**Kick-off: stepper servo motor with built-in encoder**

Builders of routers, engravers and feeders lose workpieces when an open-loop axis skips steps. They want a two-phase stepper motor that reports its own position and fits the brackets and drives they already have.

**Performance.** 8.5 N m holding torque and 2,700 rpm unloaded. The drive gives 60 V DC and 6 A per phase and counts 200 full steps a turn. It feeds the encoder with 5 V and expects 1,000 lines a turn as differential A and B signals. Its sockets take a 2 x 2 power plug at 4.2 mm pitch and a 15-pin high-density D-sub.

**Shaft.** Customers' pulleys fit a 14 h6 shaft, 40 mm long, with a 5 mm DIN 6885 key. Belts pull 220 N sideways at 20 mm from the mounting face; allow 60 N along the shaft as well.

**Room.** The bracket has the NEMA 34 hole square of 69.6 mm and a 60 H8 register bore. There is 165 mm behind the mounting face, leads included. Motors stand side by side at 100 mm pitch; on one free side the cable outlet may stand 12 mm proud. The motor often rides on a gantry, so 5 kg is the limit.

**Surroundings.** Indoors, -20 to 50 °C, dust but no liquids, IP40. Bolted to a metal bracket, it must hold at full current without a time limit.

**Business.** 20,000 a year, at a factory cost of no more than €75. We are a motor works. The coils must go in on our present winding machines, whose needle is 2.2 mm thick, and we have no labour for winding or splicing by hand.

**Design reasoning**

Two hundred steps a turn from two phases means four steps per rotor tooth, so the rotor has 50 teeth at 7.2°. I first ask whether a smaller motor with a gear could do the job. With a third of the torque and a 3:1 reduction it would have to run at 8,100 rpm, and 50 teeth would then ask 6,750 Hz of the drive. It would also add backlash and cost. I drive the shaft directly.

The hole square needs an 86 mm flange, so the whole motor takes an 86 mm section. That leaves 14 mm between neighbours. Behind the flange the corners are cut back to walls 28 mm from the axis, which gives each mounting screw 6.8 mm from its centre to the nearest wall.

**Torque from a 48 mm bore**

The rotor is 47.84 mm across and has four toothed cores, each 16.5 mm long. Holding 8.5 N m asks a shear of 8.5 / (2π × 0.0239² × 0.066) = 36 kPa in the air gap. That is normal for a hybrid stepper with strong magnets and a gap near 0.08 mm.

One magnet between two long cores would be simpler. But a 46 mm ring has 1,309 mm² of face, and one 16.5 mm core already spreads that over 2,480 mm² of rotor surface. Cores twice as long would halve the flux density in the air gap. I therefore use two modules, each a 5 mm NdFeB ring between two cores, with like poles facing across a 1 mm aluminium spacer. The shaft is 303 stainless because a magnetic one would short the rings through their bores.

The cores are clinched packs of 0.5 mm electrical steel, 33 sheets each, bonded to the shaft. A tab on each sheet runs in a keyway. North and south teeth must stand 3.6° apart, and a tooth stands 1.8° beside the tab, so turning a core over gives the offset from one die.

The rings go in unmagnetised. A magnetic rotor would carry grinding dust into the gap, so I grind and wash it first and magnetise the closed motor.

The honed bore may come out up to 0.016 mm large, and grinding needs as much room again. Paired at random, bore and rotor would leave a gap of 0.080 to 0.096 mm, and the widest would hold only about 8.15 N m. Each rotor is therefore ground 0.160 to 0.176 mm smaller than the measured bore of its own stator, which keeps the gap between 0.080 and 0.088 mm. Both carry the same number until they are put together.

**Keeping the gap even**

The bells could register on the outside of the stack, but then any error between outside and bore goes into the gap. Instead each bell has a 47.99 mm spigot that enters the honed stator bore and is turned in one chucking with its bearing seat.

That limits the bearing. A 6203, 40 mm outside, leaves a 4 mm wall inside the spigot; a 6204, at 47 mm, would leave half a millimetre. The bearing centres lie 12.5 and 110 mm behind the mounting face. The belt's 220 N becomes 220 × 130 / 97.5 = 293 N at the front and 73 N at the rear. With a catalogue rating near 9.5 kN, (9,500 / 293)³ gives 34,000 million turns from the belt alone. Even if the spring's push doubles the load, 4,000 million are left, so grease will set the life.

At the front bearing's shoulder the 14 mm shaft sees 220 × 26.5 / 269 = 22 MPa in bending. Taken as an 11 mm round, the keyed part sees 33 MPa in torsion. Both are low for 303: even tripled for fillet and keyway, 66 MPa stays under its fatigue limit of about 240, and 99 MPa under its shear yield of about 120.

A wave washer in the front bell presses the rotor back with about 130 N, more than the 60 N that may pull on the shaft. A chosen shim takes up the stack's ±0.25 mm. The rear outer ring is bonded in, because it also fixes the encoder disc.

Four M4 x 110 screws clamp bells and stack, and enter the rear bell by 11 mm. They stand 45.6 mm from the axis, so 8.5 N m asks only 186 N of friction in all. At a coefficient of 0.15 that is 310 N of clamping per screw, and an 8.8 M4 can give about 4,000.

**Getting the wire in**

Eight poles carry six teeth each. The slot mouths are 2.5 mm and a lane of 2.6 mm stays free between coils, so the 2.2 mm needle passes. Each coil has 21 turns of 0.9 mm wire, four in series per phase. More turns would raise the inductance and cost torque at speed.

A moulded lining would need a thick wall to fill along half of an 84 mm slot. I use 0.25 mm polyester film there, and short moulded caps of glass-filled nylon at the ends. The sixteen coil ends go to a ring-shaped board in the rear cap, since we have no labour for splices.

A phase has about 17.6 m of wire, or 0.48 Ω, and about 0.53 Ω with ring board and lead. At 6 A both phases lose 2 × 36 × 0.53 = 38 W cold and about 50 W warm.

**Shells at €75**

Bells milled from plate would need no die, but at 20,000 a year the cutting time would eat the cost target. Bells, encoder housing and cable cover are die-cast in A380, and only the bells go on a lathe. In iron, castings estimated at 0.42 kg would gain 0.7 kg and use up most or all of the mass margin.

**Encoder and leads**

A magnetic angle chip on the shaft's end would be cheaper, but its error is commonly half a degree or more, and one count here is 0.09°. I take a bought optical fork with a 1,000-line film disc. The fork is 1.8 mm wide and the disc 0.2 mm, which leaves 0.8 mm on each side. Two dowels in the rear bell, in holes reamed true to the bearing seat, place the reader. The encoder stands open on the bell's back while it is set, and a separate housing then covers it. A line driver on the board, not drawn here, sends A and B as RS-422 pairs.

Leads out of the rear would bend in the space behind the motor. Both leave forward, through a low cover across the joint of rear bell and housing. A rubber grommet seals them. A crimped clamp on each bears on the bell, so a pull never reaches the solder or plug inside.

**Building and opening it**

1. Weld and hone the stack, fit liners and caps, wind, varnish, and solder the ring board. Measure the bore.
2. Bond the rotor and grind it to that bore; press on the bearings.
3. Seat the stator on the rear bell, guide its own rotor in between centres, then add washer, shim, front bell and tie screws. Magnetise.
4. Fit disc hub and encoder board together, then plug, gasket, housing, clamps, grommet and cover.

The encoder can be reached through four housing screws once the cable cover is off. New bearings are factory work, because a magnetised rotor pulls itself against the bore.

**Against the brief**

- Holding torque 8.5 N m: to be tested. I estimate 8.15 to 9.2 over the gaps that random pairs would have, so the widest would fall about 4% short. With each rotor ground to its own stator, the gap stays in the narrower half of that range and the torque above about (8.15 + 9.2) / 2 = 8.7. This holds only while the works keep the pairs together. It shows no allowance for warm magnets, which lose about 9% of their flux near 95 °C and could take the torque below 8.5. Hot torque must be worked out before release; 18 mm of length is free for a longer stack.
- 2,700 rpm on 60 V: to be tested. The inductance is uncertain and must be measured on the first motor.
- 200 steps; 1,000 lines from 5 V; both plugs: met. Differential A and B: open until a line driver that bears the heat is chosen and drawn.
- 220 N side load: met for bearings and shaft. With all tolerances at their limits I estimate only 0.012 mm of gap left, so rubbing is to be tested.
- 60 N along the shaft: met.
- Bracket and pulley fits: met, with a 60 h8 pilot, holes on 69.6 mm, and a 14 h6 keyed shaft 40 mm long.
- 165 mm behind the face: met at 147. 100 mm pitch: met at about 86 for the body. Outlet 12 mm: met at 10.15 for the cover. The encoder lead misses both: it is drawn about 16 mm proud where it crosses the power lead, and then hangs down where a neighbouring motor would stand. It must be rerouted forward beside the power lead.
- 5 kg: met at an estimated 4 to 4.3.
- -20 to 50 °C at full current: missed as drawn, and to be tested once mended. At an estimated 0.9 K/W from a flange at 50 °C, the case reaches 95 °C against the encoder's 100. The JST GH plug and socket inside are rated to only 85 °C and must be replaced by a hotter-rated pair. The bracket may warm by just 5 K at 50 W, or 0.1 K/W; the buyer must confirm that, or the losses must come down. In free air it would pass that limit, and there is no temperature sensor, so the metal bracket is a condition of use. A case at 95 °C also burns a hand that touches it, and holding at full current leaves no way to keep it cool. The side with the cable outlet carries a hot-surface sign, since a neighbouring motor can hide the rating label. The mounting instructions, still to be written, must call for a guard wherever hands can reach the motor, and for one that lets air through, because a closed one could take the case past the encoder's limit. The buyer has yet to accept such a guard.
- IP40: to be tested. There is no shaft seal, only a 0.5 mm gap and the bearing's shields.
- Winding needle, and no hand winding or splicing: met.
- €75: not costed, so parts and labour must be priced before release. Castings with little machining, clinched cores, one cap for both ends and the ring board serve it.

design.py (build123d, millimetres) builds the pieces and their assembly, and ends with product, the parts list, where each made piece names the folder of its shop programs. Its other words: bodies: what moves as one, the first standing still; joins: how the copies of a body hold; joints: a tree, each at 0 in the pose drawn; flexible: thin and springy; cables: drawn only; order: each copy with the way it comes from, and how far; show: about six seconds of the product at work; stands: false if it is held, hung or bolted down; mounted: what a wall, door or bench holds; in_place: wound, tied or threaded where it sits; yearly: how many are made in a year; spec: the ratings, loads, sizes and flows of such a product; drives: what moves each axis; tools: tool points with their payload; tolerances: datums, sizes and fits that matter, by piece. Part 1 of 2:

FILE: design.py
"""Closed-loop hybrid stepper motor: NEMA 34, 8.5 N m, with a 1000-line optical encoder."""
from functools import cache
from math import cos, hypot, radians, sin, tan

from build123d import *


# The motor's pieces are built along their own Z; X lies across and Y points up.
# A name that ends in _AT is a distance from the mounting face toward the rear.

# Frame
FRAME = 86
HALF = FRAME / 2
RELIEF, RELIEF_R, EDGE_R = 28, 6, 2.5  # corner reliefs behind the mounting holes
FLANGE, FLANGE_R = 10, 4.5
MOUNT_PITCH, MOUNT_D = 69.6, 6.5  # NEMA 34 hole square
PILOT_D, PILOT_H = 60, 1.6
POCKET_IN, POCKET_OUT, POCKET_DEPTH, POCKET_RIB = 19, 26.5, 3, 5  # arc pockets in the pilot
FRONT_L, REAR_L, HOUSING_L = 19.5, 15.5, 24.2
REAR_EDGE_R = 0.7  # the rear bell's edge at the gasket line
CROWN_H, CROWN_FOOT, CROWN_TOP = 3, 39.5, 25  # low cone on the housing's back
SCREW_ACROSS, SCREW_OUT = 24.5, 38.5  # tie screws on one side of each corner, housing screws on the other
TIE_D, TIE_L, TIE_HOLE, TIE_NOTCH, TIE_SEAT = 4, 110, 4.5, 10, 4.5
HOUSING_SCREW_D, HOUSING_SCREW_L, HOUSING_HOLE, HOUSING_NOTCH, HOUSING_SEAT = 3, 30, 3.4, 7.6, 2.5
SMALL_D, SMALL_HOLE = 2.5, 2.9  # M2.5 for the cover and the encoder

# Die castings
DRAFT_OUT, FRONT_DRAFT, DRAFT_IN, SHUT_OFF, STOCK, LEAD_IN = 0.6, 1.2, 2, 3.5, 0.4, 0.4
ROOM_FLAT, ROOM_SLANT, ROOM_R, FLOOR_R = 39.5, 38, 1.9, 1  # the inside of a shell, from the axis
PLAIN_CORNER, BOSS_CORNER, FRONT_PAD, HOUSING_PAD = 24.5, 21, 17.5, 18.5  # where a flat of the inside ends
WALL = 2.5
FRONT_FLOOR, REAR_FLOOR = 4.5, 3
SPIGOT_H, SPIGOT_PLAY, SPIGOT_UNDERCUT = 1.5, 0.01, 0.6
RING_RELIEF_D, RING_RELIEF = 33, 0.8  # keeps the floor off the inner ring
NOTCH_W, NOTCH_FROM, NOTCH_DOWN, NOTCH_TO = 22, 11, 26, 14.5  # the leads' way through rear bell and housing
RIM_H, RIM_WALL, RIM_PLAY = 2.6, 1.6, 0.25  # pilots the gasket and the housing
STOP_W, STOP_IN, STOP_PITCH = 5, 37.3, 30  # the housing's ribs seat on the rim, and set the gasket's squeeze
BOSS_D, BOSS_H = 6, 5
BOSS_HOLE = (SMALL_D, 0.45, 5.2, 6.2)  # thread, pitch, tapped and drilled depths
HOUSING_SCREW_HOLE = (HOUSING_SCREW_D, 0.5, 9, 10.5)

# Stator
SHEET, STATOR_SHEETS = 0.5, 168
STACK = SHEET * STATOR_SHEETS
PACK_BAND = 0.25  # plus or minus: stack and cores are built to their height under load, with a sheet more or less as the strip runs
BORE, AIR_GAP = 48, 0.08
POLES, POLE_W, POLE_TEETH, YOKE = 8, 11, 6, 36.5
SHOE, SLOT_MOUTH, SLOT_R = 26.9, 2.5, 0.8
TEETH, TOOTH_GAP, TOOTH_DEPTH = 50, 1.75, 1.1
TOOTH_PITCH, POLE_PITCH = 360 / TEETH, 360 / POLES
SEAM_OUT, SEAM_D, SEAM_DEPTH = 37.5, 2, 0.4  # grooves for the stack's weld seams, in the four level ledges

# Liners, insulators, coils and winding board
LINER_T, LINER_R, LINER_MOUTH = 0.25, 0.6, 3  # class B polyester film
LINER_EAR, LINER_BACK, LINER_NOTCH = 1, 0.3, 1.4  # it stands proud along the poles, and ends short along the yoke
PLATE, TONGUE_L, TONGUE_T, TONGUE_PLAY, TONGUE_END, MOULD_DRAFT = 1.2, 4, 1, 0.05, 1, 0.6
INSULATOR_OUT, INSULATOR_BORE, LIP_IN = 37.3, 50.4, 36
FENCE_IN = YOKE - LINER_T - TONGUE_PLAY - TONGUE_T
GUARD_T, GUARD_GAP = 1.5, 4
WIRE, LAYER, LAYERS, COIL_IN, COIL_BUILD = 0.9, 1, 6, 27.6, 5.6
NEEDLE_LANE = 2.6  # stays free between the two coils of a slot, for a winding needle of 2.2
BOARD_GAP = 2  # from the end turns to the board, whose joints are trimmed to 1
FENCE_H = PLATE + COIL_BUILD + BOARD_GAP
BOARD_T, RING_BOARD_OUT, RING_BOARD_BORE = 1.6, 35.8, 51
COIL_PAD_OUT, COIL_PAD_SIDE = 33.2, 2.6
LEAD_PAD_SIDE, LEAD_PAD_IN, LEAD_PAD_OUT = 2.2, 28.2, 32.6
COIL_HOLE, LEAD_HOLE = 1.2, 1.5

# Rotor
SHAFT_D, SHAFT_OUT = 14, 40
KEY_W, KEY_L, KEY_DEPTH = 5, 25, 3  # DIN 6885, 5 x 5
END_HOLE, END_SINK, CENTRE_D = (5, 0.8, 10, 13), 6, 3  # M5 in the shaft's end, and the centres
BEARING_D, BEARING_OD, BEARING_W, BEARING_SPLIT = 17, 40, 12, 24.4  # 6203
BALLS, BALL_D, BALL_CIRCLE = 8, 6.75, 29
JOURNAL_D, RELIEF_W, RELIEF_DEPTH = BEARING_D + 0.01, 1.6, 0.2  # k5, with a relief for the grinding wheel
CORE_SEAT_D, CORE_PLAY, COLLAR_D, TAIL_D, STUB_D, STUB_FLAT = 21, 0.03, 23, 10, 8, 0.5
CORE_KEYWAY, TAB_H, TAB_PLAY, TAB_RELIEF = 1.5, 1.3, 0.08, 1.2  # each sheet's tab runs in a keyway along the cores' seat
SHAFT_CHAMFER, SHOULDER_R, SHAFT_PLAY = 0.5, 0.8, 1
CORE_SHEETS, MAGNET_T, MAGNET_OD, SPACER_T, SLIP = 33, 5, 46, 1, 0.2
INDEX_D, INDEX_CIRCLE, INDEX_ANGLE = 3, 32, 45
DIMPLE_D, DIMPLE_H, DIMPLE_GRIP = 2.5, 0.25, 0.01  # the sheets' interlocks
WAVE_OD, WAVE_ID, WAVE_T, WAVE_ROOM, WAVE_PRELOAD = 39.2, 30.5, 0.5, 1.5, 0.15
SHIM_OD, SHIM_ID, SHIM_T = 39.8, 30, 0.5  # chosen from 0.1 to 1, so that the wave washer has its room within 0.1
ROTOR_D = BORE - 2 * AIR_GAP
CORE_L = CORE_SHEETS * SHEET
MODULE_L = 2 * CORE_L + MAGNET_T
BAND_AT, BAND_W, BAND_T, BAND_HEAD_ANGLE = -28, 2.5, 1, 125  # the cable tie that keeps the key in

# Encoder
READER_W, READER_H, READER_IN, READER_OUT = 26.7, 10.2, 8.2, 22.4  # HEDS-9100
READER_JAW, READER_GAP, READER_THROAT = 4.2, 1.8, 13.1
READER_HOLES, READER_HOLE_OUT, READER_PIN_OUT, READER_PITCH = 21, 14.6, 24.6, 2.54
RECESS_SPAN, RECESS_OUT, RECESS_D, RECESS_L, RECESS_DEPTH = 17.3, 19.3, 2.42, 2.8, 2.2  # its two aligning recesses; one is oblong
DOWEL_D, DOWEL_L, DOWEL_GRIP, DOWEL_DEPTH = 2.38, 7.9, 0.02, 4.5  # 3/32 x 5/16 inch
DISC_D, DISC_BORE, DISC_T = 25.4, 11, 0.2
HUB_D, HUB_L, HUB_NOSE, HUB_EDGE, HUB_PLAY, SET_D, SET_L = 15, 6, 0.8, 0.3, 0.01, 3, 4
HUB_NOSE_D = DISC_BORE - 0.02
BOARD_W, BOARD_LOW, BOARD_HIGH, BOARD_SLOT, BOARD_R = 54, -29.5, 24, 13, 8
BOARD_SCREW_SIDE, BOARD_SCREW_UP = 22, 8
PIN_HOLE, BOARD_HOLE, READER_SCREW_L, BOARD_SCREW_L = 1, 2.7, 16, 6
SOCKET_SIDE, SOCKET_UP = 15, 18
SOCKET_PITCH, SOCKET_L, SOCKET_W, SOCKET_H, SOCKET_FLOOR = 1.25, 10.75, 4.25, 4.05, 1.2  # JST GH, 6 ways
SIGNAL_PLUG_L, SIGNAL_PLUG_W, PLUG_H = 8.7, 2.6, 7.3

# Gaskets and cable cover
GASKET_T, GASKET_GAP, GASKET_BACK = 1, 0.8, 0.4
COVER_L, COVER_W, COVER_H, COVER_R, COVER_FRONT_R, LEDGE_H, COVER_DRAFT = 34, 40, 9, 3, 1.2, 6, 1.5
RIDGE_FOOT, RIDGE_TOP, RIDGE_SLOPE = 29, 23.4, 4.6
COVER_WALL, COVER_ROOM = 1.6, 22
COVER_SCREW_PITCH, COVER_SCREW_SPAN, COVER_SEAT, COVER_RECESS, COVER_SCREW_L = 20, 31, 4, 6.2, 10
SEAL_T, SEAL_GAP, GROMMET_L, GROMMET_SQUEEZE, LEAD_GRIP = 1.5, 1.15, 7.3, 0.15, 0.6
CLAMP_BORE, CLAMP_W, CLAMP_T, EAR_W, EAR_H, JACKET_PAST = 6.4, 5, 0.5, 4.5, 3, 2.5  # an ear clamp on each jacket, as crimped
FOOT_D, FOOT_H = 5.2, 1.25  # the cover's feet stand on the shells, and set the seal's squeeze
POWER_D, SIGNAL_D, LEAD_SIDE, LEAD_UP = 7.2, 7, 6, 47.2
LEADS = ((-LEAD_SIDE, POWER_D), (LEAD_SIDE, SIGNAL_D))
POWER_CORE, SIGNAL_CORE = 2.2, 1  # 0.75 and 0.14 mm2
LABEL_L, LABEL_W, LABEL_T = 50, 30, 0.1
SIGN_L, SIGN_R, SIGN_SIDE = 25, 1.5, 9  # the hot-surface triangle, beside the leads

# Plugs
DSUB_W, DSUB_T, DSUB_FLANGE, DSUB_BODY_W, DSUB_BODY_L, DSUB_L = 34, 15.5, 3.5, 21, 25, 38.5
DSUB_SCREWS, DSUB_BARREL_D, DSUB_BARREL_L, KNOB_L = 25, 8, 21.5, 15  # D-sub shell size E
SHELL_W, SHELL_T, SHELL_R, SHELL_SLANT = 16.92, 8.36, 2.6, 10  # inside the plug's shell, IEC 60807-3
SHELL_L, SHELL_WALL = 6, 0.4
THUMB_TIP = 3  # what the thumbscrews reach past the flange
PLUG_PITCH, PLUG_W, PLUG_BODY_L, PLUG_L = 4.2, 9.8, 16, 26.5  # 2 x 2 power plug
SLEEVE_L, SLEEVE_ON_JACKET, SLEEVE_BORE, SLEEVE_WALL, BARE_CORES = 30, 11, 5.6, 0.45, 8

# Places along the axis. The rotor clears each bell's hub by 2; its four cores, rings and glue lines stray by 1.6 at most.
STACK_AT = FRONT_L
REAR_AT = STACK_AT + STACK
BACK_AT = REAR_AT + REAR_L
HOUSING_AT = BACK_AT + GASKET_GAP
FRONT_BEARING_AT = FRONT_FLOOR + SHIM_T + WAVE_ROOM
REAR_BEARING_AT = BACK_AT - REAR_FLOOR - BEARING_W
ROTOR_AT = STACK_AT + (STACK - 2 * MODULE_L - SPACER_T) / 2
RING_BOARD_AT = REAR_AT + FENCE_H
BOARD_AT = BACK_AT + BOSS_H
READER_AT = BOARD_AT + BOARD_T
HUB_AT = READER_AT + READER_JAW + (READER_GAP + DISC_T) / 2  # the face that carries the disc
STUB_END_AT = HUB_AT + HUB_L + 1
COLLAR_AT, TAIL_AT = FRONT_BEARING_AT + BEARING_W, REAR_BEARING_AT + BEARING_W
STUB_AT, FLAT_AT = HUB_AT - HUB_NOSE, HUB_AT + HUB_L / 2 - 2
COVER_AT = 122.3  # its middle
COVER_UP = HALF + SEAL_GAP
CLAMP_AT = REAR_AT + NOTCH_FROM


def turned(point, angle):
    x, y = point
    return x * cos(radians(angle)) - y * sin(radians(angle)), x * sin(radians(angle)) + y * cos(radians(angle))


QUARTERS = (0, 90, 180, 270)
TIE_SPOTS = [turned((-SCREW_ACROSS, SCREW_OUT), a) for a in QUARTERS]
HOUSING_SPOTS = [turned((SCREW_ACROSS, SCREW_OUT), a) for a in QUARTERS]
MOUNT_SPOTS = [turned((MOUNT_PITCH / 2, MOUNT_PITCH / 2), a) for a in QUARTERS]
SEAM_SPOTS = [(side * SEAM_OUT, up * (RELIEF + SEAM_D / 2 - SEAM_DEPTH)) for side in (-1, 1) for up in (-1, 1)]
INDEX_SPOTS = [turned((INDEX_CIRCLE / 2, 0), INDEX_ANGLE + a) for a in (0, 180)]
DIMPLE_SPOTS = [turned((INDEX_CIRCLE / 2, 0), a) for a in QUARTERS]
DOWEL_SPOTS = [(side * RECESS_SPAN / 2, -RECESS_OUT) for side in (-1, 1)]
READER_SPOTS = [(side * READER_HOLES / 2, -READER_HOLE_OUT) for side in (-1, 1)]
BOARD_SPOTS = [(side * BOARD_SCREW_SIDE, BOARD_SCREW_UP) for side in (-1, 1)]
COVER_SPOTS = [(end * COVER_SCREW_PITCH / 2, side * COVER_SCREW_SPAN / 2) for end in (-1, 1) for side in (-1, 1)]
GAP_ANGLES = [pole * POLE_PITCH + (k - (POLE_TEETH - 2) / 2) * TOOTH_PITCH for pole in range(POLES) for k in range(POLE_TEETH - 1)]
ROTOR_GAP_ANGLES = [(k - 0.25) * TOOTH_PITCH for k in range(TEETH)]  # a tooth stands a quarter pitch beside the tab
BASE = (Align.CENTER, Align.CENTER, Align.MIN)
TOP = (Align.CENTER, Align.CENTER, Align.MAX)


def level(z):
    return Plane.XY.offset(z)


def lean(depth, angle=DRAFT_IN):
    """How far a drafted wall moves in over that depth."""
    return depth * tan(radians(angle))


def ring(points):
    """A half section of (radius, z) corners, ready to revolve about Z."""
    with BuildSketch(Plane.XZ) as section:
        Polygon(*points, align=None)
    return section.sketch


def rounded(corners, z=0):
    """A sketch of (x, y, radius) corners."""
    with BuildSketch(level(z)) as outline:
        Polygon(*[c[:2] for c in corners], align=None)
        for radius in sorted({c[2] for c in corners} - {0}):
            spots = [c[:2] for c in corners if c[2] == radius]
            fillet([v for v in outline.vertices() if any(hypot(v.X - x, v.Y - y) < 1e-4 for x, y in spots)], radius)
    return outline.sketch


def frame_corners(back=0):
    """The motor's section: a square with four relieved corners."""
    flat, wall = HALF - back, RELIEF - back
    quarter = [(flat, wall, EDGE_R - back), (wall, wall, RELIEF_R + back), (wall, flat, EDGE_R - back)]
    return [(*turned(c[:2], a), c[2]) for a in QUARTERS for c in quarter]


def room_corners(tie_side, housing_side, top=ROOM_FLAT, back=0):
    """The inside of a shell. Each flat ends early where a screw runs; the top wall may be thicker, for the cover's screws."""
    reach, corners = (ROOM_SLANT - back) * 2 ** 0.5, []
    first, second = tie_side - back, housing_side - back
    for a in QUARTERS:
        start, end = (top if a == 90 else ROOM_FLAT) - back, (top if a == 0 else ROOM_FLAT) - back
        corners += [(*turned(c, a), ROOM_R) for c in ((start, first), (reach - first, first), (second, reach - second), (second, end))]
    return corners


def octagon(across, z=0):
    return rounded([(*turned((across / cos(radians(POLE_PITCH / 2)), 0), (k + 0.5) * POLE_PITCH), 0) for k in range(POLES)], z)


def slot_corners(back=0, radius=SLOT_R):
    """The winding space between two poles, its middle along X."""
    half = radians(POLE_PITCH / 2)
    shoe, pole, yoke = SHOE + back, POLE_W / 2 + back, YOKE - back
    side = [(shoe, pole / cos(half) - shoe * tan(half)), turned((yoke, pole), -POLE_PITCH / 2)]
    return [(x, y, radius) for x, y in (*side, (yoke / cos(half), 0), *((x, -y) for x, y in reversed(side)))]


def slot_outline():
    """The slot with its mouth, which runs out into the bore."""
    mouth = [(BORE / 2 - 1.5, -SLOT_MOUTH / 2, SHEET), (SHOE, -SLOT_MOUTH / 2, SHEET)]
    return mouth + slot_corners() + [(x, -y, r) for x, y, r in mouth[::-1]]


def hollow(corners, mouth, depth, way):
    """What a die's core takes out of a shell: drafted, with a round edge at the floor."""
    with BuildPart() as core:
        extrude(rounded(corners, mouth), amount=way * depth, taper=DRAFT_IN)
        fillet(core.faces().sort_by(Axis.Z)[-1 if way > 0 else 0].edges(), FLOOR_R)
    return core.part


def core_pin(diameter, mouth, end):
    """A drafted pin of a die, that wide at its mouth."""
    with BuildPart() as pin:
        revolve(ring([(0, mouth), (diameter / 2, mouth), (diameter / 2 - lean(abs(end - mouth)), end), (0, end)]), Axis.Z)
    return pin.part


def cast_hub(face, floor, way):
    """A bell's bearing hub as cast, and the core in it. way points from the floor to the stator."""
    tip, seat, relief = face + way * (SPIGOT_H + STOCK), floor + way * STOCK, floor - way * RING_RELIEF
    outer, inner = BORE / 2 + STOCK, BEARING_OD / 2 - STOCK * 0.75
    foot = outer + lean(abs(tip - floor))
    with BuildSketch(Plane.XZ) as wall:
        add(rounded([(0, tip, 0), (outer, tip, 0), (foot, floor, FLOOR_R), (foot + 2 * FLOOR_R, floor, 0), (foot + 2 * FLOOR_R, relief, 0), (0, relief, 0)]))
    with BuildSketch(Plane.XZ) as core:
        add(rounded([(0, tip, 0), (inner, tip, 0), (inner - lean(abs(tip - seat)), seat, FLOOR_R), (RING_RELIEF_D / 2, seat, 0),
                     (RING_RELIEF_D / 2 - RING_RELIEF, relief, FLOOR_R), (0, relief, 0)]))
    return wall.sketch, core.sketch


def turned_hub(face, floor, way):
    """What the lathe takes off a bell's stator side: joint face, spigot and bearing seat."""
    tip, over, spigot, seat = face + way * SPIGOT_H, face + way * 3, (BORE - SPIGOT_PLAY) / 2, BEARING_OD / 2
    step, clear, inside = face - way * SPIGOT_UNDERCUT, spigot + 4, RING_RELIEF_D / 2 - 2
    return ring([(inside, over), (inside, floor), (seat, floor), (seat, tip - way * LEAD_IN), (seat + LEAD_IN, tip), (spigot - LEAD_IN, tip),
                 (spigot, tip - way * LEAD_IN), (spigot, step), (clear, step), (clear, face), (FRAME, face), (FRAME, over)])


@cache
def front_bell_casting():
    mouth, step = FRONT_L + STOCK, TIE_SEAT + WALL  # the floor steps up under the screws' notches
    hub, core = cast_hub(FRONT_L, FRONT_FLOOR, 1)
    with BuildPart() as bell:
        with BuildSketch(level(FLANGE)):
            RectangleRounded(FRAME, FRAME, FLANGE_R)
        extrude(amount=-FLANGE - STOCK, taper=FRONT_DRAFT)
        fillet(bell.faces().sort_by(Axis.Z)[0].edges(), FLOOR_R)
        extrude(rounded(frame_corners(), FLANGE), amount=mouth - FLANGE, taper=FRONT_DRAFT)
        add(core_pin(PILOT_D + 2 * STOCK, -STOCK, -PILOT_H))
        add(hollow(room_corners(BOSS_CORNER, PLAIN_CORNER), mouth, mouth - step, -1), mode=Mode.SUBTRACT)
        add(hollow(room_corners(FRONT_PAD, PLAIN_CORNER), mouth, mouth - FRONT_FLOOR, -1), mode=Mode.SUBTRACT)
        revolve(hub, Axis.Z)
        revolve(core, Axis.Z, mode=Mode.SUBTRACT)
        with BuildSketch(level(-PILOT_H)) as pockets:
            Circle(POCKET_OUT)
            Circle(POCKET_IN, mode=Mode.SUBTRACT)
            for angle in (45, 135):
                Rectangle(PILOT_D, POCKET_RIB, rotation=angle, mode=Mode.SUBTRACT)
            fillet(pockets.vertices(), FLOOR_R)
        extrude(amount=POCKET_DEPTH, taper=2 * DRAFT_IN, mode=Mode.SUBTRACT)
        fillet([e for e in bell.edges() if abs(e.center().Z + PILOT_H - POCKET_DEPTH) < 1e-4 and abs(e.tangent_at().Z) < 1e-4], 0.6)
        with BuildSketch(level(-STOCK)):  # open notches for the tie screws' heads
            with PolarLocations(0, 4):
                with Locations((-SCREW_ACROSS, SCREW_OUT + TIE_NOTCH / 2)):
                    SlotCenterToCenter(TIE_NOTCH, TIE_NOTCH, rotation=90)
        extrude(amount=TIE_SEAT + STOCK, taper=1.5 * DRAFT_IN, mode=Mode.SUBTRACT)
        with Locations(*MOUNT_SPOTS):
            add(core_pin(MOUNT_D - STOCK, -STOCK, FLANGE), mode=Mode.SUBTRACT)
        with Locations(*TIE_SPOTS):
            add(core_pin(TIE_HOLE - STOCK / 2, mouth, TIE_SEAT), mode=Mode.SUBTRACT)
    return bell.part


def make_front_bell():
    pilot = PILOT_D / 2
    with BuildPart() as bell:
        add(front_bell_casting())
        revolve(turned_hub(FRONT_L, FRONT_FLOOR, 1), Axis.Z, mode=Mode.SUBTRACT)
        revolve(ring([(pilot - 2 * LEAD_IN, -PILOT_H - LEAD_IN), (pilot, LEAD_IN - PILOT_H), (pilot, 0), (FRAME, 0), (FRAME, -PILOT_H - LEAD_IN)]),
                Axis.Z, mode=Mode.SUBTRACT)
        Hole((SHAFT_D + SHAFT_PLAY) / 2)
        with Locations(*MOUNT_SPOTS):
            Hole(MOUNT_D / 2)
        with Locations(*TIE_SPOTS):
            Hole(TIE_HOLE / 2)
    return bell.part


def tapped(diameter, pitch, thread, drilled):
    """A blind tapped hole down from z = 0: thread at its major diameter, then the core hole and the drill's point."""
    core = (diameter - pitch) / 2
    with BuildPart() as hole:
        revolve(ring([(0, 0), (diameter / 2, 0), (diameter / 2, -thread), (core, -thread), (core, -drilled), (0, -drilled - core * tan(radians(31)))]), Axis.Z)
    return hole.part


def reamed(diameter, depth):
    """A blind hole down from z = 0 that ends in the drill's point."""
    radius = diameter / 2
    with BuildPart() as hole:
        revolve(ring([(0, 0), (radius, 0), (radius, -depth), (0, -depth - radius * tan(radians(31)))]), Axis.Z)
    return hole.part


def cover_screw_holes(z):
    """Tapped through the top wall of a shell."""
    with BuildPart() as holes:
        with Locations(*[Location((side * COVER_SCREW_SPAN / 2, HALF + 1, z), (90, 0, 0)) for side in (-1, 1)]):
            Cylinder(SMALL_D / 2, HALF + 3 - ROOM_SLANT, align=BASE)
    return holes.part


def lead_notch(mouth, depth):
    with BuildPart() as notch:
        with BuildSketch(level(mouth)):
            with Locations((0, NOTCH_DOWN)):
                RectangleRounded(NOTCH_W, HALF, 2, align=(Align.CENTER, Align.MIN))
        extrude(amount=depth, taper=SHUT_OFF)
        fillet(notch.faces().sort_by(Axis.Z)[-1 if depth > 0 else 0].edges(), FLOOR_R)
    return notch.part


def rear_notch():
    return lead_notch(REAR_L + RIM_H, NOTCH_FROM - REAR_L - RIM_H)


def housing_notch():
    return lead_notch(0, NOTCH_TO)


REAR_ROOM = room_corners(BOSS_CORNER, BOSS_CORNER, top=ROOM_SLANT)
HOUSING_ROOM = room_corners(PLAIN_CORNER, BOSS_CORNER, top=ROOM_SLANT)


@cache
def rear_bell_casting():
    floor = REAR_L - REAR_FLOOR
    hub, core = cast_hub(0, floor, -1)
    rim = [room_corners(PLAIN_CORNER, BOSS_CORNER, ROOM_SLANT, back) for back in (RIM_PLAY, RIM_PLAY + RIM_WALL)]
    with BuildPart() as bell:
        extrude(rounded(frame_corners(), -STOCK), amount=REAR_L + STOCK, taper=DRAFT_OUT)
        fillet(bell.faces().sort_by(Axis.Z)[-1].edges(), REAR_EDGE_R)
        add(hollow(REAR_ROOM, -STOCK, floor + STOCK, 1), mode=Mode.SUBTRACT)
        revolve(hub, Axis.Z)
        revolve(core, Axis.Z, mode=Mode.SUBTRACT)
        extrude(rounded(rim[0], REAR_L), amount=RIM_H, taper=2 * DRAFT_IN)
        extrude(rounded(rim[1], REAR_L + RIM_H), amount=-RIM_H, taper=2 * DRAFT_IN, mode=Mode.SUBTRACT)
        with BuildSketch(level(REAR_L)):  # bosses for the encoder
            with Locations(*BOARD_SPOTS):
                Circle(BOSS_D / 2)
            for screw, dowel in zip(READER_SPOTS, DOWEL_SPOTS):
                SlotArc(Edge.make_line(screw, dowel), BOSS_D)
        extrude(amount=BOSS_H, taper=1.5 * DRAFT_IN)
        add(rear_notch(), mode=Mode.SUBTRACT)
        with Locations(*TIE_SPOTS):
            add(core_pin(TIE_D - 0.8, -STOCK, REAR_L / 2), mode=Mode.SUBTRACT)
    return bell.part


def make_rear_bell():
    with BuildPart() as bell:
        add(rear_bell_casting())
        revolve(turned_hub(0, REAR_L - REAR_FLOOR, -1), Axis.Z, mode=Mode.SUBTRACT)
        Hole((TAIL_D + SHAFT_PLAY) / 2)
        with Locations(*TIE_SPOTS):
            Hole(TIE_D / 2)
        with Locations(*[(x, y, REAR_L) for x, y in HOUSING_SPOTS]):
            add(tapped(*HOUSING_SCREW_HOLE), mode=Mode.SUBTRACT)
        with Locations(*[(x, y, REAR_L + BOSS_H) for x, y in READER_SPOTS + BOARD_SPOTS]):
            add(tapped(*BOSS_HOLE), mode=Mode.SUBTRACT)
        with Locations(*[(x, y, REAR_L + BOSS_H) for x, y in DOWEL_SPOTS]):  # reamed true to the bearing's seat
            add(reamed(DOWEL_D - DOWEL_GRIP, DOWEL_DEPTH), mode=Mode.SUBTRACT)
        add(cover_screw_holes(COVER_AT - COVER_SCREW_PITCH / 2 - REAR_AT), mode=Mode.SUBTRACT)
    return bell.part


@cache
def encoder_housing_casting():
    floor, seat = HOUSING_L - WALL, HOUSING_L - HOUSING_SEAT
    with BuildPart() as housing:
        extrude(rounded(frame_corners()), amount=HOUSING_L, taper=DRAFT_OUT)
        fillet(housing.faces().sort_by(Axis.Z)[-1].edges(), FLOOR_R)
        with Locations((0, 0, HOUSING_L)):
            Cone(CROWN_FOOT, CROWN_TOP, CROWN_H, align=BASE)
        with BuildSketch(level(HOUSING_L)):  # the screws' heads lie in open corners
            with PolarLocations(0, 4):
                with Locations((SCREW_ACROSS - HOUSING_NOTCH / 2, SCREW_OUT - HOUSING_NOTCH / 2)):
                    RectangleRounded(2 * HOUSING_NOTCH, 2 * HOUSING_NOTCH, HOUSING_NOTCH / 2, align=Align.MIN)
        extrude(amount=-HOUSING_SEAT, taper=2.5 * DRAFT_IN, mode=Mode.SUBTRACT)
        add(hollow(HOUSING_ROOM, 0, seat - WALL, 1), mode=Mode.SUBTRACT)
        add(hollow(room_corners(PLAIN_CORNER, HOUSING_PAD, top=ROOM_SLANT), 0, floor, 1), mode=Mode.SUBTRACT)
        with Locations((0, 0, floor)):
            Cone(ROOM_SLANT - WALL, CROWN_TOP - WALL, CROWN_H, align=BASE, mode=Mode.SUBTRACT)
        rib_l = floor - (RIM_H - GASKET_GAP)
        with BuildSketch(level(floor)):  # stop ribs
            with GridLocations(2 * ROOM_FLAT, STOP_PITCH, 2, 2):
                RectangleRounded(2 * (ROOM_FLAT - STOP_IN + lean(rib_l)), STOP_W + 2 * lean(rib_l), 1.5)
        extrude(amount=-rib_l, taper=DRAFT_IN)
        add(housing_notch(), mode=Mode.SUBTRACT)
        with Locations(*HOUSING_SPOTS):
            add(core_pin(HOUSING_HOLE - STOCK / 2, 0, seat / 3), mode=Mode.SUBTRACT)
            add(core_pin(HOUSING_HOLE - STOCK / 2, seat, seat * 2 / 3), mode=Mode.SUBTRACT)
    return housing.part


def make_encoder_housing():
    with BuildPart() as housing:
        add(encoder_housing_casting())
        with Locations(*HOUSING_SPOTS):
            Hole(HOUSING_HOLE / 2)
        add(cover_screw_holes(COVER_AT + COVER_SCREW_PITCH / 2 - HOUSING_AT), mode=Mode.SUBTRACT)
    return housing.part


COVER_INSIDE = COVER_L / 2 - COVER_WALL - lean(COVER_H, COVER_DRAFT)


def cover_skin():
    """X runs to the motor's rear and Z up from the underside."""
    foot, top = (COVER_L / 2 - lean(z, COVER_DRAFT) for z in (LEDGE_H, COVER_H))
    with BuildPart() as skin:
        with BuildSketch() as plan:
            Rectangle(COVER_L, COVER_W)
            fillet(plan.vertices().group_by(Axis.X)[0], COVER_FRONT_R)
            fillet(plan.vertices().group_by(Axis.X)[-1], COVER_R)
        extrude(amount=LEDGE_H, taper=COVER_DRAFT)
        fillet(skin.faces().sort_by(Axis.Z)[-1].edges(), 0.7)
        with BuildSketch():
            Rectangle(COVER_L, RIDGE_FOOT + 2 * lean(LEDGE_H, COVER_DRAFT))
        extrude(amount=LEDGE_H, taper=COVER_DRAFT)
        with BuildSketch(level(LEDGE_H)):
            Rectangle(2 * foot, RIDGE_FOOT)
        with BuildSketch(level(COVER_H)):
            with Locations((-RIDGE_SLOPE / 2, 0)):
                Rectangle(2 * top - RIDGE_SLOPE, RIDGE_TOP)
        loft(ruled=True)
    return skin.part


def cover_room():
    height = COVER_H - COVER_WALL
    with BuildPart() as room:
        with BuildSketch():
            RectangleRounded(2 * COVER_INSIDE, COVER_ROOM, ROOM_R)
        extrude(amount=height, taper=1.5 * DRAFT_IN)
        slope = Plane((COVER_L / 2 - RIDGE_SLOPE - 1, 0, height), z_dir=(COVER_H - LEDGE_H, 0, RIDGE_SLOPE))
        split(bisect_by=slope, keep=Keep.BOTTOM)
        fillet([e for e in room.edges() if e.bounding_box().min.Z > 1], 0.6)
    return room.part


def lead_arches(length):
    """An arch for each lead, from inside the cover's front wall outward."""
    with BuildPart() as arches:
        with BuildSketch(Plane.YZ.offset(COVER_WALL - COVER_INSIDE)):
            for side, diameter in LEADS:
                radius, height = diameter / 2 + 0.2, LEAD_UP - COVER_UP
                x, y = turned((radius, 0), 2 * DRAFT_IN)
                foot = x + lean(height + y, 2 * DRAFT_IN)
                with BuildLine():
                    Polyline((side - x, height + y), (side - foot, 0), (side + foot, 0), (side + x, height + y))
                    ThreePointArc((side + x, height + y), (side, height + radius), (side - x, height + y))
                make_face()
        extrude(amount=length, dir=(-1, 0, 0))
    return arches.part


def make_cable_cover():
    with BuildPart() as cover:
        add(cover_skin())
        add(cover_room(), mode=Mode.SUBTRACT)
        add(lead_arches(3 * COVER_WALL), mode=Mode.SUBTRACT)
        with Locations(*COVER_SPOTS):
            add(core_pin(FOOT_D, 0, -FOOT_H))
            add(core_pin(COVER_RECESS + 0.2, COVER_H, COVER_SEAT), mode=Mode.SUBTRACT)
            add(core_pin(SMALL_HOLE + 2 * lean(COVER_SEAT + FOOT_H), -FOOT_H, COVER_SEAT), mode=Mode.SUBTRACT)
    return cover.part


def make_lead_grommet():
    """A block with two holes that grip the jackets."""
    behind = GROMMET_L - COVER_INSIDE
    with BuildPart() as grommet:
        with BuildSketch():
            RectangleRounded(COVER_L - 2 * GASKET_BACK, COVER_W - 2 * GASKET_BACK, COVER_R - GASKET_BACK)
            with Locations((behind, 0)):
                RectangleRounded(COVER_INSIDE - behind, COVER_ROOM, ROOM_R, align=(Align.MIN, Align.CENTER), mode=Mode.SUBTRACT)
            with Locations(*COVER_SPOTS):
                Circle((FOOT_D + SLIP) / 2, mode=Mode.SUBTRACT)
        extrude(amount=-SEAL_T)
        with BuildSketch():
            with Locations((-COVER_INSIDE, 0)):
                RectangleRounded(GROMMET_L, COVER_ROOM, ROOM_R, align=(Align.MIN, Align.CENTER))
        extrude(amount=COVER_H - COVER_WALL + GROMMET_SQUEEZE, taper=1.5 * DRAFT_IN)
        with BuildSketch(Plane.YZ.offset(-COVER_L / 2)):
            for side, diameter in LEADS:
                with Locations((side, LEAD_UP - COVER_UP)):
                    Circle((diameter - LEAD_GRIP) / 2)
        extrude(amount=COVER_L / 2, mode=Mode.SUBTRACT)
    return grommet.part


def gasket_corners():
    """Round the outside and back along the inside; it is open at the leads' notch."""
    outer, inner, gap = frame_corners(GASKET_BACK), HOUSING_ROOM, NOTCH_W / 2
    right = [(gap, HALF - GASKET_BACK, 0.5), (gap, ROOM_SLANT, 0.5)]
    return outer[3:] + outer[:3] + right + inner[3::-1] + inner[:3:-1] + [(-x, y, r) for x, y, r in right[::-1]]


def make_housing_gasket():
    with BuildPart() as gasket:
        with BuildSketch():
            add(rounded(gasket_corners()))
            with Locations(*HOUSING_SPOTS):
                Circle(HOUSING_HOLE / 2, mode=Mode.SUBTRACT)
        extrude(amount=GASKET_T)
    return gasket.part


def make_stator_lamination():
    with BuildPart() as sheet:
        with BuildSketch():
            add(rounded(frame_corners()))
            with Locations(*SEAM_SPOTS):
                Circle(SEAM_D / 2, mode=Mode.SUBTRACT)
            with Locations(*TIE_SPOTS):
                Circle(TIE_HOLE / 2, mode=Mode.SUBTRACT)
            Circle(BORE / 2, mode=Mode.SUBTRACT)
            with PolarLocations(0, POLES, POLE_PITCH / 2):
                add(rounded(slot_outline()), mode=Mode.SUBTRACT)
            with Locations(*[Location(turned((BORE / 2, 0), a), a) for a in GAP_ANGLES]):
                SlotOverall(2 * TOOTH_DEPTH, TOOTH_GAP, mode=Mode.SUBTRACT)
        extrude(amount=SHEET)
    return sheet.part


CORE_BORE, TAB_W, TAB_TIP = CORE_SEAT_D + CORE_PLAY, KEY_W - TAB_PLAY, CORE_SEAT_D / 2 - TAB_H
TAB_RELIEFS = [((-TAB_TIP, side * (TAB_W + TAB_RELIEF) / 2), (-CORE_SEAT_D / 2, side * (TAB_W + TAB_RELIEF) / 2)) for side in (-1, 1)]


def rotor_profile():
    """Turned over about its tab, a sheet has its teeth half a pitch further on. The two index holes then lie on the other diagonal,
    so the pins of the gluing fixture take each core one way up only."""
    with BuildSketch() as profile:
        Circle(ROTOR_D / 2)
        Circle(CORE_BORE / 2, mode=Mode.SUBTRACT)
        with Locations((-TAB_TIP, 0)):
            Rectangle(2 * TAB_H, TAB_W + TAB_RELIEF, align=(Align.MAX, Align.CENTER))
        for ends in TAB_RELIEFS:
            SlotArc(Edge.make_line(*ends), TAB_RELIEF, mode=Mode.SUBTRACT)
        with PolarLocations(ROTOR_D / 2, TEETH, ROTOR_GAP_ANGLES[0]):
            SlotOverall(2 * TOOTH_DEPTH, TOOTH_GAP, mode=Mode.SUBTRACT)
        with Locations(*INDEX_SPOTS):
            Circle(INDEX_D / 2, mode=Mode.SUBTRACT)
    return profile.sketch


def make_rotor_lamination():
    """Four half-sheared dimples lock it into the next sheet, so that a core leaves the die as one rigid pack."""
    with BuildPart() as sheet:
        extrude(rotor_profile(), amount=SHEET)
        with Locations(*DIMPLE_SPOTS):
            Cylinder(DIMPLE_D / 2, SHEET + DIMPLE_H, align=BASE)
            Cylinder((DIMPLE_D - DIMPLE_GRIP) / 2, DIMPLE_H, align=BASE, mode=Mode.SUBTRACT)
    return sheet.part


def make_rotor_end_lamination():
    """Closes a core: its dimples are punched through, so both ends of the pack are flat."""
    with BuildPart() as sheet:
        extrude(rotor_profile(), amount=SHEET)
        with Locations(*DIMPLE_SPOTS):
            Hole((DIMPLE_D - DIMPLE_GRIP) / 2)
    return sheet.part


def rotor_ring(thickness):
    with BuildPart() as disc:
        with BuildSketch():
            Circle(MAGNET_OD / 2)
            Circle((CORE_SEAT_D + SLIP) / 2, mode=Mode.SUBTRACT)
        extrude(amount=thickness)
    return disc.part


def make_rotor_spacer():
    return rotor_ring(SPACER_T)


def make_magnet_ring():
    return rotor_ring(MAGNET_T)


def make_slot_liner():
    """Folded film that lines one slot, whose middle lies along X; z = 0 is the stack's middle. Its ears reach into the insulators' plates."""
    with BuildPart() as liner:
        with BuildSketch():
            add(rounded(slot_corners(0, LINER_R + LINER_T)))
            add(rounded(slot_corners(LINER_T, LINER_R)), mode=Mode.SUBTRACT)
            with Locations((SHOE, 0)):
                Rectangle(LINER_MOUTH, LINER_MOUTH, mode=Mode.SUBTRACT)
        extrude(amount=STACK / 2 + LINER_EAR, both=True)
        with BuildSketch(level(STACK / 2 - LINER_BACK), level(-STACK / 2 - LINER_EAR)):
            Circle(FRAME / 2)
            add(octagon(YOKE - LINER_NOTCH).rotate(Axis.Z, POLE_PITCH / 2), mode=Mode.SUBTRACT)
        extrude(amount=LINER_BACK + LINER_EAR, mode=Mode.SUBTRACT)
    return liner.part


def make_slot_insulator():
    """An end cap; z = 0 lies on the stack's end. A short tongue in each slot centres it and holds the liner against the yoke."""
    slots = PolarLocations(0, POLES, POLE_PITCH / 2)
    with BuildSketch() as windows:
        with slots:
            add(rounded(slot_outline()))
        add(octagon(FENCE_IN), mode=Mode.INTERSECT)
    with BuildPart() as insulator:
        with BuildSketch():
            add(octagon(INSULATOR_OUT))
            Circle(INSULATOR_BORE / 2, mode=Mode.SUBTRACT)
            add(windows.sketch, mode=Mode.SUBTRACT)
        extrude(amount=PLATE)
        with BuildSketch():  # tongues
            add(octagon(FENCE_IN + TONGUE_T))
            add(octagon(FENCE_IN), mode=Mode.SUBTRACT)
            with PolarLocations(YOKE, POLES):
                Rectangle(POLE_W, POLE_W + 2 * TONGUE_END, mode=Mode.SUBTRACT)
        extrude(amount=-TONGUE_L, taper=MOULD_DRAFT)
        with BuildSketch(level(PLATE)):  # guards keep the end turns off the hubs
            Circle(INSULATOR_BORE / 2 + GUARD_T)
            Circle(INSULATOR_BORE / 2, mode=Mode.SUBTRACT)
            with PolarLocations(INSULATOR_BORE / 2, POLES, POLE_PITCH / 2):
                Rectangle(POLE_W, GUARD_GAP, mode=Mode.SUBTRACT)
        extrude(amount=FENCE_H - PLATE, taper=MOULD_DRAFT)
        with BuildPart():  # the fence, with a seat for the winding board
            extrude(octagon(INSULATOR_OUT, PLATE), amount=FENCE_H + BOARD_T - PLATE, taper=MOULD_DRAFT)
            extrude(octagon(FENCE_IN + lean(FENCE_H - PLATE, MOULD_DRAFT), FENCE_H), amount=PLATE - FENCE_H, taper=MOULD_DRAFT, mode=Mode.SUBTRACT)
            extrude(octagon(LIP_IN, FENCE_H), amount=BOARD_T, mode=Mode.SUBTRACT)
    return insulator.part


def make_coil():
    """21 turns of 0.9 mm wire round one pole, which fill three quarters of the rows drawn."""
    half, inner = radians(POLE_PITCH / 2), POLE_W / 2 + LINER_T
    length = STACK + 2 * PLATE
    with BuildPart() as coil:
        for layer in range(LAYERS):
            low = COIL_IN + layer * LAYER
            outer = min(inner + COIL_BUILD, low * tan(half) - NEEDLE_LANE / 2 / cos(half))
            with BuildPart(mode=Mode.PRIVATE) as turns:
                with BuildSketch(level(low)):
                    RectangleRounded(length + 2 * COIL_BUILD, 2 * outer, COIL_BUILD)
                extrude(amount=LAYER)
                fillet(turns.edges().filter_by(Plane.XY), 0.4 * WIRE)
                with Locations((0, 0, low)):
                    Box(length, 2 * inner, LAYER, align=BASE, mode=Mode.SUBTRACT)
            add(turns.part)
    return coil.part


COIL_PADS = [turned((COIL_PAD_OUT, side * COIL_PAD_SIDE), pole * POLE_PITCH) for pole in range(POLES) for side in (-1, 1)]
LEAD_PADS = {"A+": (-LEAD_SIDE - LEAD_PAD_SIDE, LEAD_PAD_OUT), "B+": (-LEAD_SIDE - LEAD_PAD_SIDE, LEAD_PAD_IN),
             "A-": (-LEAD_SIDE + LEAD_PAD_SIDE, LEAD_PAD_IN), "B-": (-LEAD_SIDE + LEAD_PAD_SIDE, LEAD_PAD_OUT)}
COIL_PADS[4:6] = [(x + COIL_PAD_SIDE + 1, y) for x, y in COIL_PADS[4:6]]  # the top coil's pads make way for the leads
READER_PINS = [((k - 2) * READER_PITCH, -READER_PIN_OUT) for k in range(5)]


def make_winding_board():
    with BuildPart() as board:
        with BuildSketch():
            add(octagon(RING_BOARD_OUT))
            Circle(RING_BOARD_BORE / 2, mode=Mode.SUBTRACT)
            with Locations(*COIL_PADS):
                Circle(COIL_HOLE / 2, mode=Mode.SUBTRACT)
            with Locations(*LEAD_PADS.values()):
                Circle(LEAD_HOLE / 2, mode=Mode.SUBTRACT)
        extrude(amount=BOARD_T)
    return board.part


def make_encoder_board():
    """Its slot clears the shaft; the reader's two dowels pass through it."""
    with BuildPart() as board:
        with BuildSketch():
            with Locations((0, BOARD_LOW)):
                RectangleRounded(BOARD_W, BOARD_HIGH - BOARD_LOW, BOARD_R, align=(Align.CENTER, Align.MIN))
            with Locations((0, BOARD_HIGH / 2)):
                SlotCenterToCenter(BOARD_HIGH, BOARD_SLOT, rotation=90, mode=Mode.SUBTRACT)
            with Locations(*READER_SPOTS, *DOWEL_SPOTS, *BOARD_SPOTS):
                Circle(BOARD_HOLE / 2, mode=Mode.SUBTRACT)
            with Locations(*READER_PINS):
                Circle(PIN_HOLE / 2, mode=Mode.SUBTRACT)
        extrude(amount=BOARD_T)
    return board.part


SHAFT_STEPS = [(SHAFT_D, -SHAFT_OUT), (JOURNAL_D, FRONT_BEARING_AT), (COLLAR_D, COLLAR_AT), (CORE_SEAT_D, ROTOR_AT),  # diameter, and where it begins
               (JOURNAL_D, REAR_BEARING_AT), (TAIL_D, TAIL_AT), (STUB_D - HUB_PLAY, STUB_AT)]


def make_shaft():
    """z = 0 lies in the mounting face."""
    ends = [z for _, z in SHAFT_STEPS[1:]] + [STUB_END_AT]

    def rim(part, diameter, z):
        return [e for e in part.edges().filter_by(GeomType.CIRCLE) if abs(e.radius - diameter / 2) < 1e-6 and abs(e.arc_center.Z - z) < 1e-6]

    with BuildPart() as shaft:
        for (diameter, start), end in zip(SHAFT_STEPS, ends):
            with Locations((0, 0, start)):
                Cylinder(diameter / 2, end - start, align=BASE)
        leading = SHAFT_STEPS[:2] + [(d, end) for (d, _), end in zip(SHAFT_STEPS[3:], ends[3:]) if d != TAIL_D]
        chamfer([e for d, z in leading for e in rim(shaft, d, z)], SHAFT_CHAMFER)
        fillet(rim(shaft, SHAFT_D, FRONT_BEARING_AT) + rim(shaft, TAIL_D, TAIL_AT), SHOULDER_R)
        for start in (COLLAR_AT - RELIEF_W, REAR_BEARING_AT):
            low = BEARING_D / 2 - RELIEF_DEPTH
            revolve(ring([(low, start), (low + 1, start), (low + 1, start + RELIEF_W), (low, start + RELIEF_W)]), Axis.Z, mode=Mode.SUBTRACT)
        with Locations(Location((0, 0, -SHAFT_OUT), (180, 0, 0))):
            add(tapped(*END_HOLE), mode=Mode.SUBTRACT)
            Cone(0, END_SINK / 2, END_SINK / 2 / tan(radians(30)), align=TOP, mode=Mode.SUBTRACT)
        with Locations((0, 0, STUB_END_AT)):
            Cone(0, CENTRE_D / 2, CENTRE_D / 2 / tan(radians(30)), align=TOP, mode=Mode.SUBTRACT)
        with BuildSketch(Plane.YZ.offset(KEY_DEPTH - SHAFT_D / 2)):  # keyway, open at the shaft's end
            with Locations((0, -SHAFT_OUT)):
                SlotOverall(2 * KEY_L, KEY_W, rotation=90)
        extrude(amount=-KEY_DEPTH, mode=Mode.SUBTRACT)
        with BuildSketch(Plane.YZ.offset(CORE_KEYWAY - CORE_SEAT_D / 2)):  # keyway for the cores' tabs, open at the rear
            with Locations((0, REAR_BEARING_AT)):
                SlotCenterToCenter(2 * (REAR_BEARING_AT - ROTOR_AT), KEY_W, rotation=90)
        extrude(amount=-KEY_DEPTH, mode=Mode.SUBTRACT)
        with Locations((STUB_FLAT - STUB_D / 2, 0, FLAT_AT)):  # flat for the hub's set screw
            Box(STUB_D, STUB_D, HUB_L, align=(Align.MAX, Align.CENTER, Align.MIN), mode=Mode.SUBTRACT)
    return shaft.part


def make_disc_hub():
    """z = 0 is the face that carries the disc."""
    bore, nose, outer, edge = STUB_D / 2, HUB_NOSE_D / 2, HUB_D / 2, HUB_EDGE
    with BuildPart() as hub:
        revolve(ring([(bore + edge, -HUB_NOSE), (nose - edge, -HUB_NOSE), (nose, edge - HUB_NOSE), (nose, 0), (outer, 0), (outer, HUB_L - edge),
                      (outer - edge, HUB_L), (bore + edge, HUB_L), (bore, HUB_L - edge), (bore, edge - HUB_NOSE)]), Axis.Z)
        with Locations(Location((0, 0, HUB_L / 2), (0, -90, 0))):
            Cylinder(SET_D / 2, HUB_D, align=BASE, mode=Mode.SUBTRACT)
    return hub.part


# Bought parts
def washer(outside, bore, thickness):
    with BuildPart() as part:
        Cylinder(outside / 2, thickness, align=BASE)
        Hole(bore / 2)
    return part.part


def make_bearing_inner_ring():
    with BuildPart() as inner:
        add(washer(BEARING_SPLIT, BEARING_D, BEARING_W))
        with Locations((0, 0, BEARING_W / 2)):
            Torus(BALL_CIRCLE / 2, BALL_D / 2 + 0.02, mode=Mode.SUBTRACT)
    return inner.part


def make_bearing_outer_ring():
    """With its balls."""
    with BuildPart() as outer:
        add(washer(BEARING_OD, BEARING_SPLIT + 0.4, BEARING_W))
        chamfer(outer.edges().filter_by(GeomType.CIRCLE).group_by(SortBy.RADIUS)[-1], 0.3)
        with PolarLocations(BALL_CIRCLE / 2, BALLS):
            with Locations(Location((0, 0, BEARING_W / 2), (90, 0, 0))):
                Sphere(BALL_D / 2)
    return outer.part


def make_wave_washer():
    """Three waves, 3.2 high when free."""
    swing, waves, steps = (WAVE_ROOM - WAVE_T) / 2 + WAVE_PRELOAD, 3, 12
    with BuildPart() as wave:
        for step in range(steps + 1):
            angle = 360 / waves * step / steps
            with BuildSketch(Plane.XZ.rotated((0, 0, angle))):
                with Locations(((WAVE_OD + WAVE_ID) / 4, WAVE_ROOM / 2 + swing * sin(radians(waves * angle)))):
                    Rectangle((WAVE_OD - WAVE_ID) / 2, WAVE_T)
        loft()
    with BuildPart() as spring:
        with PolarLocations(0, waves):
            add(wave.part)
    return spring.part


def make_bearing_shim():
    return washer(SHIM_OD, SHIM_ID, SHIM_T)


def make_dowel():
    with BuildPart() as dowel:
        Cylinder(DOWEL_D / 2, DOWEL_L, align=BASE)
        chamfer(dowel.edges().filter_by(GeomType.CIRCLE), 0.3)
    return dowel.part


def make_lead_clamp():
    """Crimped into the jacket. Its ear hangs in the rear bell's notch, and takes a pull on the lead to the notch's end."""
    reach = CLAMP_BORE / 2 + CLAMP_T + EAR_H
    with BuildPart() as clamp:
        with BuildSketch():
            Circle(CLAMP_BORE / 2 + CLAMP_T)
            Rectangle(3 * CLAMP_T, reach, align=(Align.CENTER, Align.MAX))
            with Locations((0, -reach)):
                RectangleRounded(EAR_W, EAR_H - CLAMP_T, 2 * CLAMP_T, align=(Align.CENTER, Align.MIN))
            with Locations((0, CLAMP_T - reach)):
                RectangleRounded(EAR_W - 2 * CLAMP_T, EAR_H - 3 * CLAMP_T, CLAMP_T, align=(Align.CENTER, Align.MIN), mode=Mode.SUBTRACT)
            Circle(CLAMP_BORE / 2, mode=Mode.SUBTRACT)
        extrude(amount=CLAMP_W)
    return clamp.part


def make_key():
    """DIN 6885, one end round. X runs along it from the square end."""
    with BuildPart() as key:
        with BuildSketch():
            SlotOverall(2 * KEY_L, KEY_W)
            split(bisect_by=Plane.YZ)
        extrude(amount=KEY_W)
        chamfer(key.faces().sort_by(Axis.Z)[-1].edges(), 0.25)
    return key.part


def make_cable_tie():
    key_top = KEY_DEPTH - KEY_W - SHAFT_D / 2
    with BuildSketch() as held:
        Circle(SHAFT_D / 2)
        Polygon(turned((SHAFT_D / 2, 0), 124), (key_top, KEY_W / 2), (key_top, -KEY_W / 2), turned((SHAFT_D / 2, 0), -124), align=None)
    with BuildPart() as band:
        with BuildSketch():
            offset(held.sketch, BAND_T)
            add(held.sketch, mode=Mode.SUBTRACT)
        extrude(amount=BAND_W / 2, both=True)
        with BuildPart(mode=Mode.PRIVATE) as head:
            with PolarLocations(SHAFT_D / 2 + 0.2, 1, BAND_HEAD_ANGLE):
                Box(3.6, 4.6, 4.8, align=(Align.MIN, Align.CENTER, Align.CENTER))
                fillet(head.edges(), 0.8)
                Box(4.8, BAND_T, BAND_W, align=(Align.MIN, Align.CENTER, Align.CENTER))
        add(head.part)
    return band.part

def pan_screw(diameter, length):
    """ISO 7045, cross recess."""
    head, high = {2.5: (5, 2.1), 3: (5.6, 2.4), 4: (8, 3.1)}[diameter]
    shank, tip = diameter / 2, 0.12 * diameter
    with BuildPart() as screw:
        with BuildSketch(Plane.XZ):
            with BuildLine():
                Polyline((0.3 * head, high), (0, high), (0, -length), (shank - tip, -length), (shank, tip - length), (shank, 0), (head / 2, 0),
                         (head / 2, 0.45 * high))
                RadiusArc((0.3 * head, high), (head / 2, 0.45 * high), 0.3 * head)
            make_face()
        revolve(axis=Axis.Z)
        for plane in (Plane.XZ, Plane.YZ):
            with BuildSketch(plane):
                Polygon((-0.28 * head, high), (-0.1 * head, 0.3 * high), (0.1 * head, 0.3 * high), (0.28 * head, high), align=None)
            extrude(amount=0.07 * head, both=True, mode=Mode.SUBTRACT)
    return screw.part


def make_set_screw():
    """ISO 4026."""
    with BuildPart() as screw:
        Cylinder(SET_D / 2, SET_L, align=TOP)
        chamfer(screw.edges().sort_by(Axis.Z)[0], 0.36)
        with BuildSketch():
            RegularPolygon(0.75, 6, major_radius=False)
        extrude(amount=-1.5, mode=Mode.SUBTRACT)
    return screw.part


def make_code_disc():
    return washer(DISC_D, DISC_BORE, DISC_T)


def make_encoder_reader():
    """A fork with the lamp in one jaw and the detectors in the other; its origin is the shaft's axis, on the board."""
    pin = 0.64
    with BuildPart() as reader:
        with BuildSketch() as plan:
            with Locations((0, -READER_IN)):
                Rectangle(READER_W, READER_OUT - READER_IN, align=(Align.CENTER, Align.MAX))
            chamfer(plan.vertices().group_by(Axis.Y)[-1], 3.5)
            with Locations(*READER_SPOTS):
                Circle(BOARD_HOLE / 2, mode=Mode.SUBTRACT)
        extrude(amount=READER_H)
        with BuildSketch():
            with Locations(DOWEL_SPOTS[0]):
                Circle(RECESS_D / 2)
            with Locations(DOWEL_SPOTS[1]):
                SlotOverall(RECESS_L, RECESS_D)
        extrude(amount=RECESS_DEPTH, mode=Mode.SUBTRACT)
        with Locations((0, 0, READER_JAW)):
            Box(READER_W, 2 * READER_THROAT, READER_GAP, align=BASE, mode=Mode.SUBTRACT)
        with Locations(*[(x, y, 2.5) for x, y in READER_PINS]):
            Box(pin, pin, 5.3, align=TOP)
            Box(pin, READER_PIN_OUT - READER_OUT + 1, pin, align=(Align.CENTER, Align.MIN, Align.MAX))
    return reader.part


def make_board_socket():
    with BuildPart() as socket:
        Box(SOCKET_L, SOCKET_W, SOCKET_H, align=BASE)
        with Locations((0, 0, SOCKET_FLOOR)):
            Box(SIGNAL_PLUG_L, SIGNAL_PLUG_W, SOCKET_H, align=BASE, mode=Mode.SUBTRACT)
            Box(3, SOCKET_W, SOCKET_H, align=(Align.CENTER, Align.MAX, Align.MIN), mode=Mode.SUBTRACT)
    return socket.part


def make_board_plug():
    """Its latch keys it in the socket."""
    with BuildPart() as plug:
        Box(SIGNAL_PLUG_L, SIGNAL_PLUG_W, PLUG_H - SOCKET_FLOOR, align=BASE)
        Box(3, SOCKET_W / 2 + 0.6, PLUG_H - SOCKET_FLOOR - 0.5, align=(Align.CENTER, Align.MAX, Align.MIN))
    return plug.part


def make_label():
    with BuildPart() as label:
        with BuildSketch():
            RectangleRounded(LABEL_L, LABEL_W, 1)
        extrude(amount=LABEL_T)
    return label.part


def make_warning_label():
    """A triangle; its symbol is printed."""
    with BuildPart() as sign:
        extrude(rounded([(*turned((0, SIGN_L / 3 ** 0.5), a), SIGN_R) for a in (0, 120, 240)]), amount=LABEL_T)
    return sign.part


def make_encoder_plug():
    """The moulded hood; X points to its mate, from the flange's face."""
    grip = DSUB_T / 2 - 0.4
    with BuildPart() as hood:
        with Locations((-1, 0, 0)):
            Box(DSUB_BODY_L - 1, DSUB_BODY_W, 2 * grip, align=(Align.MAX, Align.CENTER, Align.CENTER))
        fillet(hood.edges().filter_by(Axis.X) + hood.faces().sort_by(Axis.X)[0].edges(), 2.2)
        with BuildSketch(Plane.YZ):
            RectangleRounded(DSUB_W, DSUB_T, 3)
        extrude(amount=-DSUB_FLANGE)
        with BuildSketch(Plane.YZ):
            SlotOverall(DSUB_SCREWS + DSUB_BARREL_D, DSUB_BARREL_D)
        extrude(amount=-DSUB_BARREL_L)
        with BuildSketch(Plane.YZ.offset(1 - DSUB_BODY_L)):
            Circle(6.3)
        extrude(amount=DSUB_BODY_L - 1 - DSUB_L, taper=4)
        with BuildSketch(*[Plane.YZ.offset(2 + 3 * k - DSUB_L) for k in range(3)]):  # the strain relief's grooves
            Circle(8)
            Circle(SIGNAL_D / 2 + 0.9, mode=Mode.SUBTRACT)
        extrude(amount=1.3, mode=Mode.SUBTRACT)
        with BuildSketch(level(grip - 0.3), level(-grip - 0.3)):  # a label field and grip ribs on both sides
            with Locations((-6.6, 0)):
                Rectangle(6, 10)
            with Locations(*[(-11.3 - 1.9 * k, 0) for k in range(6)]):
                Rectangle(1, 10)
        extrude(amount=0.6, mode=Mode.SUBTRACT)
        with BuildSketch(Plane.YZ.offset(-DSUB_BARREL_L)):
            with GridLocations(DSUB_SCREWS, 0, 2, 1):
                Circle(DSUB_BARREL_D / 2 - 0.2)
        extrude(amount=-KNOB_L, mode=Mode.SUBTRACT)
        with BuildSketch(Plane.YZ):
            with GridLocations(DSUB_SCREWS, 0, 2, 1):
                Circle(1.5)
        extrude(amount=-DSUB_BARREL_L, mode=Mode.SUBTRACT)
        with BuildSketch(Plane.YZ.offset(-DSUB_L)):
            Circle(SIGNAL_D / 2)
        extrude(amount=DSUB_L - DSUB_BODY_L, mode=Mode.SUBTRACT)
    return hood.part


def make_encoder_plug_shell():
    """Shell size E, with 15 pins in three rows; it goes over the socket's 16.33 x 7.9."""
    corner = SHELL_R * (1 / tan(radians(45 - SHELL_SLANT / 2)) - 1)  # what a radius takes off the wide side
    with BuildSketch(Plane.YZ) as mouth:
        Trapezoid(SHELL_W + 2 * corner, SHELL_T, 90 - SHELL_SLANT)
        fillet(mouth.vertices(), SHELL_R)
    with BuildPart() as shell:
        with BuildSketch(Plane.YZ):
            offset(mouth.sketch_local, SHELL_WALL)
        extrude(amount=SHELL_L)
        with BuildSketch(Plane.YZ.offset(SHELL_WALL)):
            add(mouth.sketch_local)
        extrude(amount=SHELL_L, mode=Mode.SUBTRACT)
        with BuildSketch(Plane.YZ):
            with Locations(*[((k - 2) * 2.29 + (0.57 if row else -0.57), row * 1.98) for row in (-1, 0, 1) for k in range(5)]):
                Circle(0.38)
        extrude(amount=SHELL_L - 1)
        with Locations(*[(SHELL_L / 2, 4 * k, side * (SHELL_T / 2 + SHELL_WALL)) for k in (-1, 0, 1) for side in (-1, 1)]):  # earthing dimples
            Box(2.6, 1.6, 0.4, mode=Mode.SUBTRACT)
    return shell.part


def make_thumbscrew():
    """4-40 UNC."""
    with BuildPart() as screw:
        with BuildSketch():
            Circle(3.6)
        extrude(amount=KNOB_L, taper=2.6)
        with PolarLocations(3.65, 16):
            with Locations(Location((0, 0, 0), (0, -2.6, 0))):
                Cylinder(0.35, KNOB_L + 1, align=BASE, mode=Mode.SUBTRACT)
        with Locations((0, 0, KNOB_L)):
            Box(0.8, 5, 2, mode=Mode.SUBTRACT)
        Cylinder(1.42, DSUB_BARREL_L + THUMB_TIP, align=TOP)
    return screw.part


PLUG_WAYS = [(y * PLUG_PITCH / 2, z * PLUG_PITCH / 2) for y, z in ((1, 1), (-1, 1), (1, -1), (-1, -1))]  # pins 1 to 4
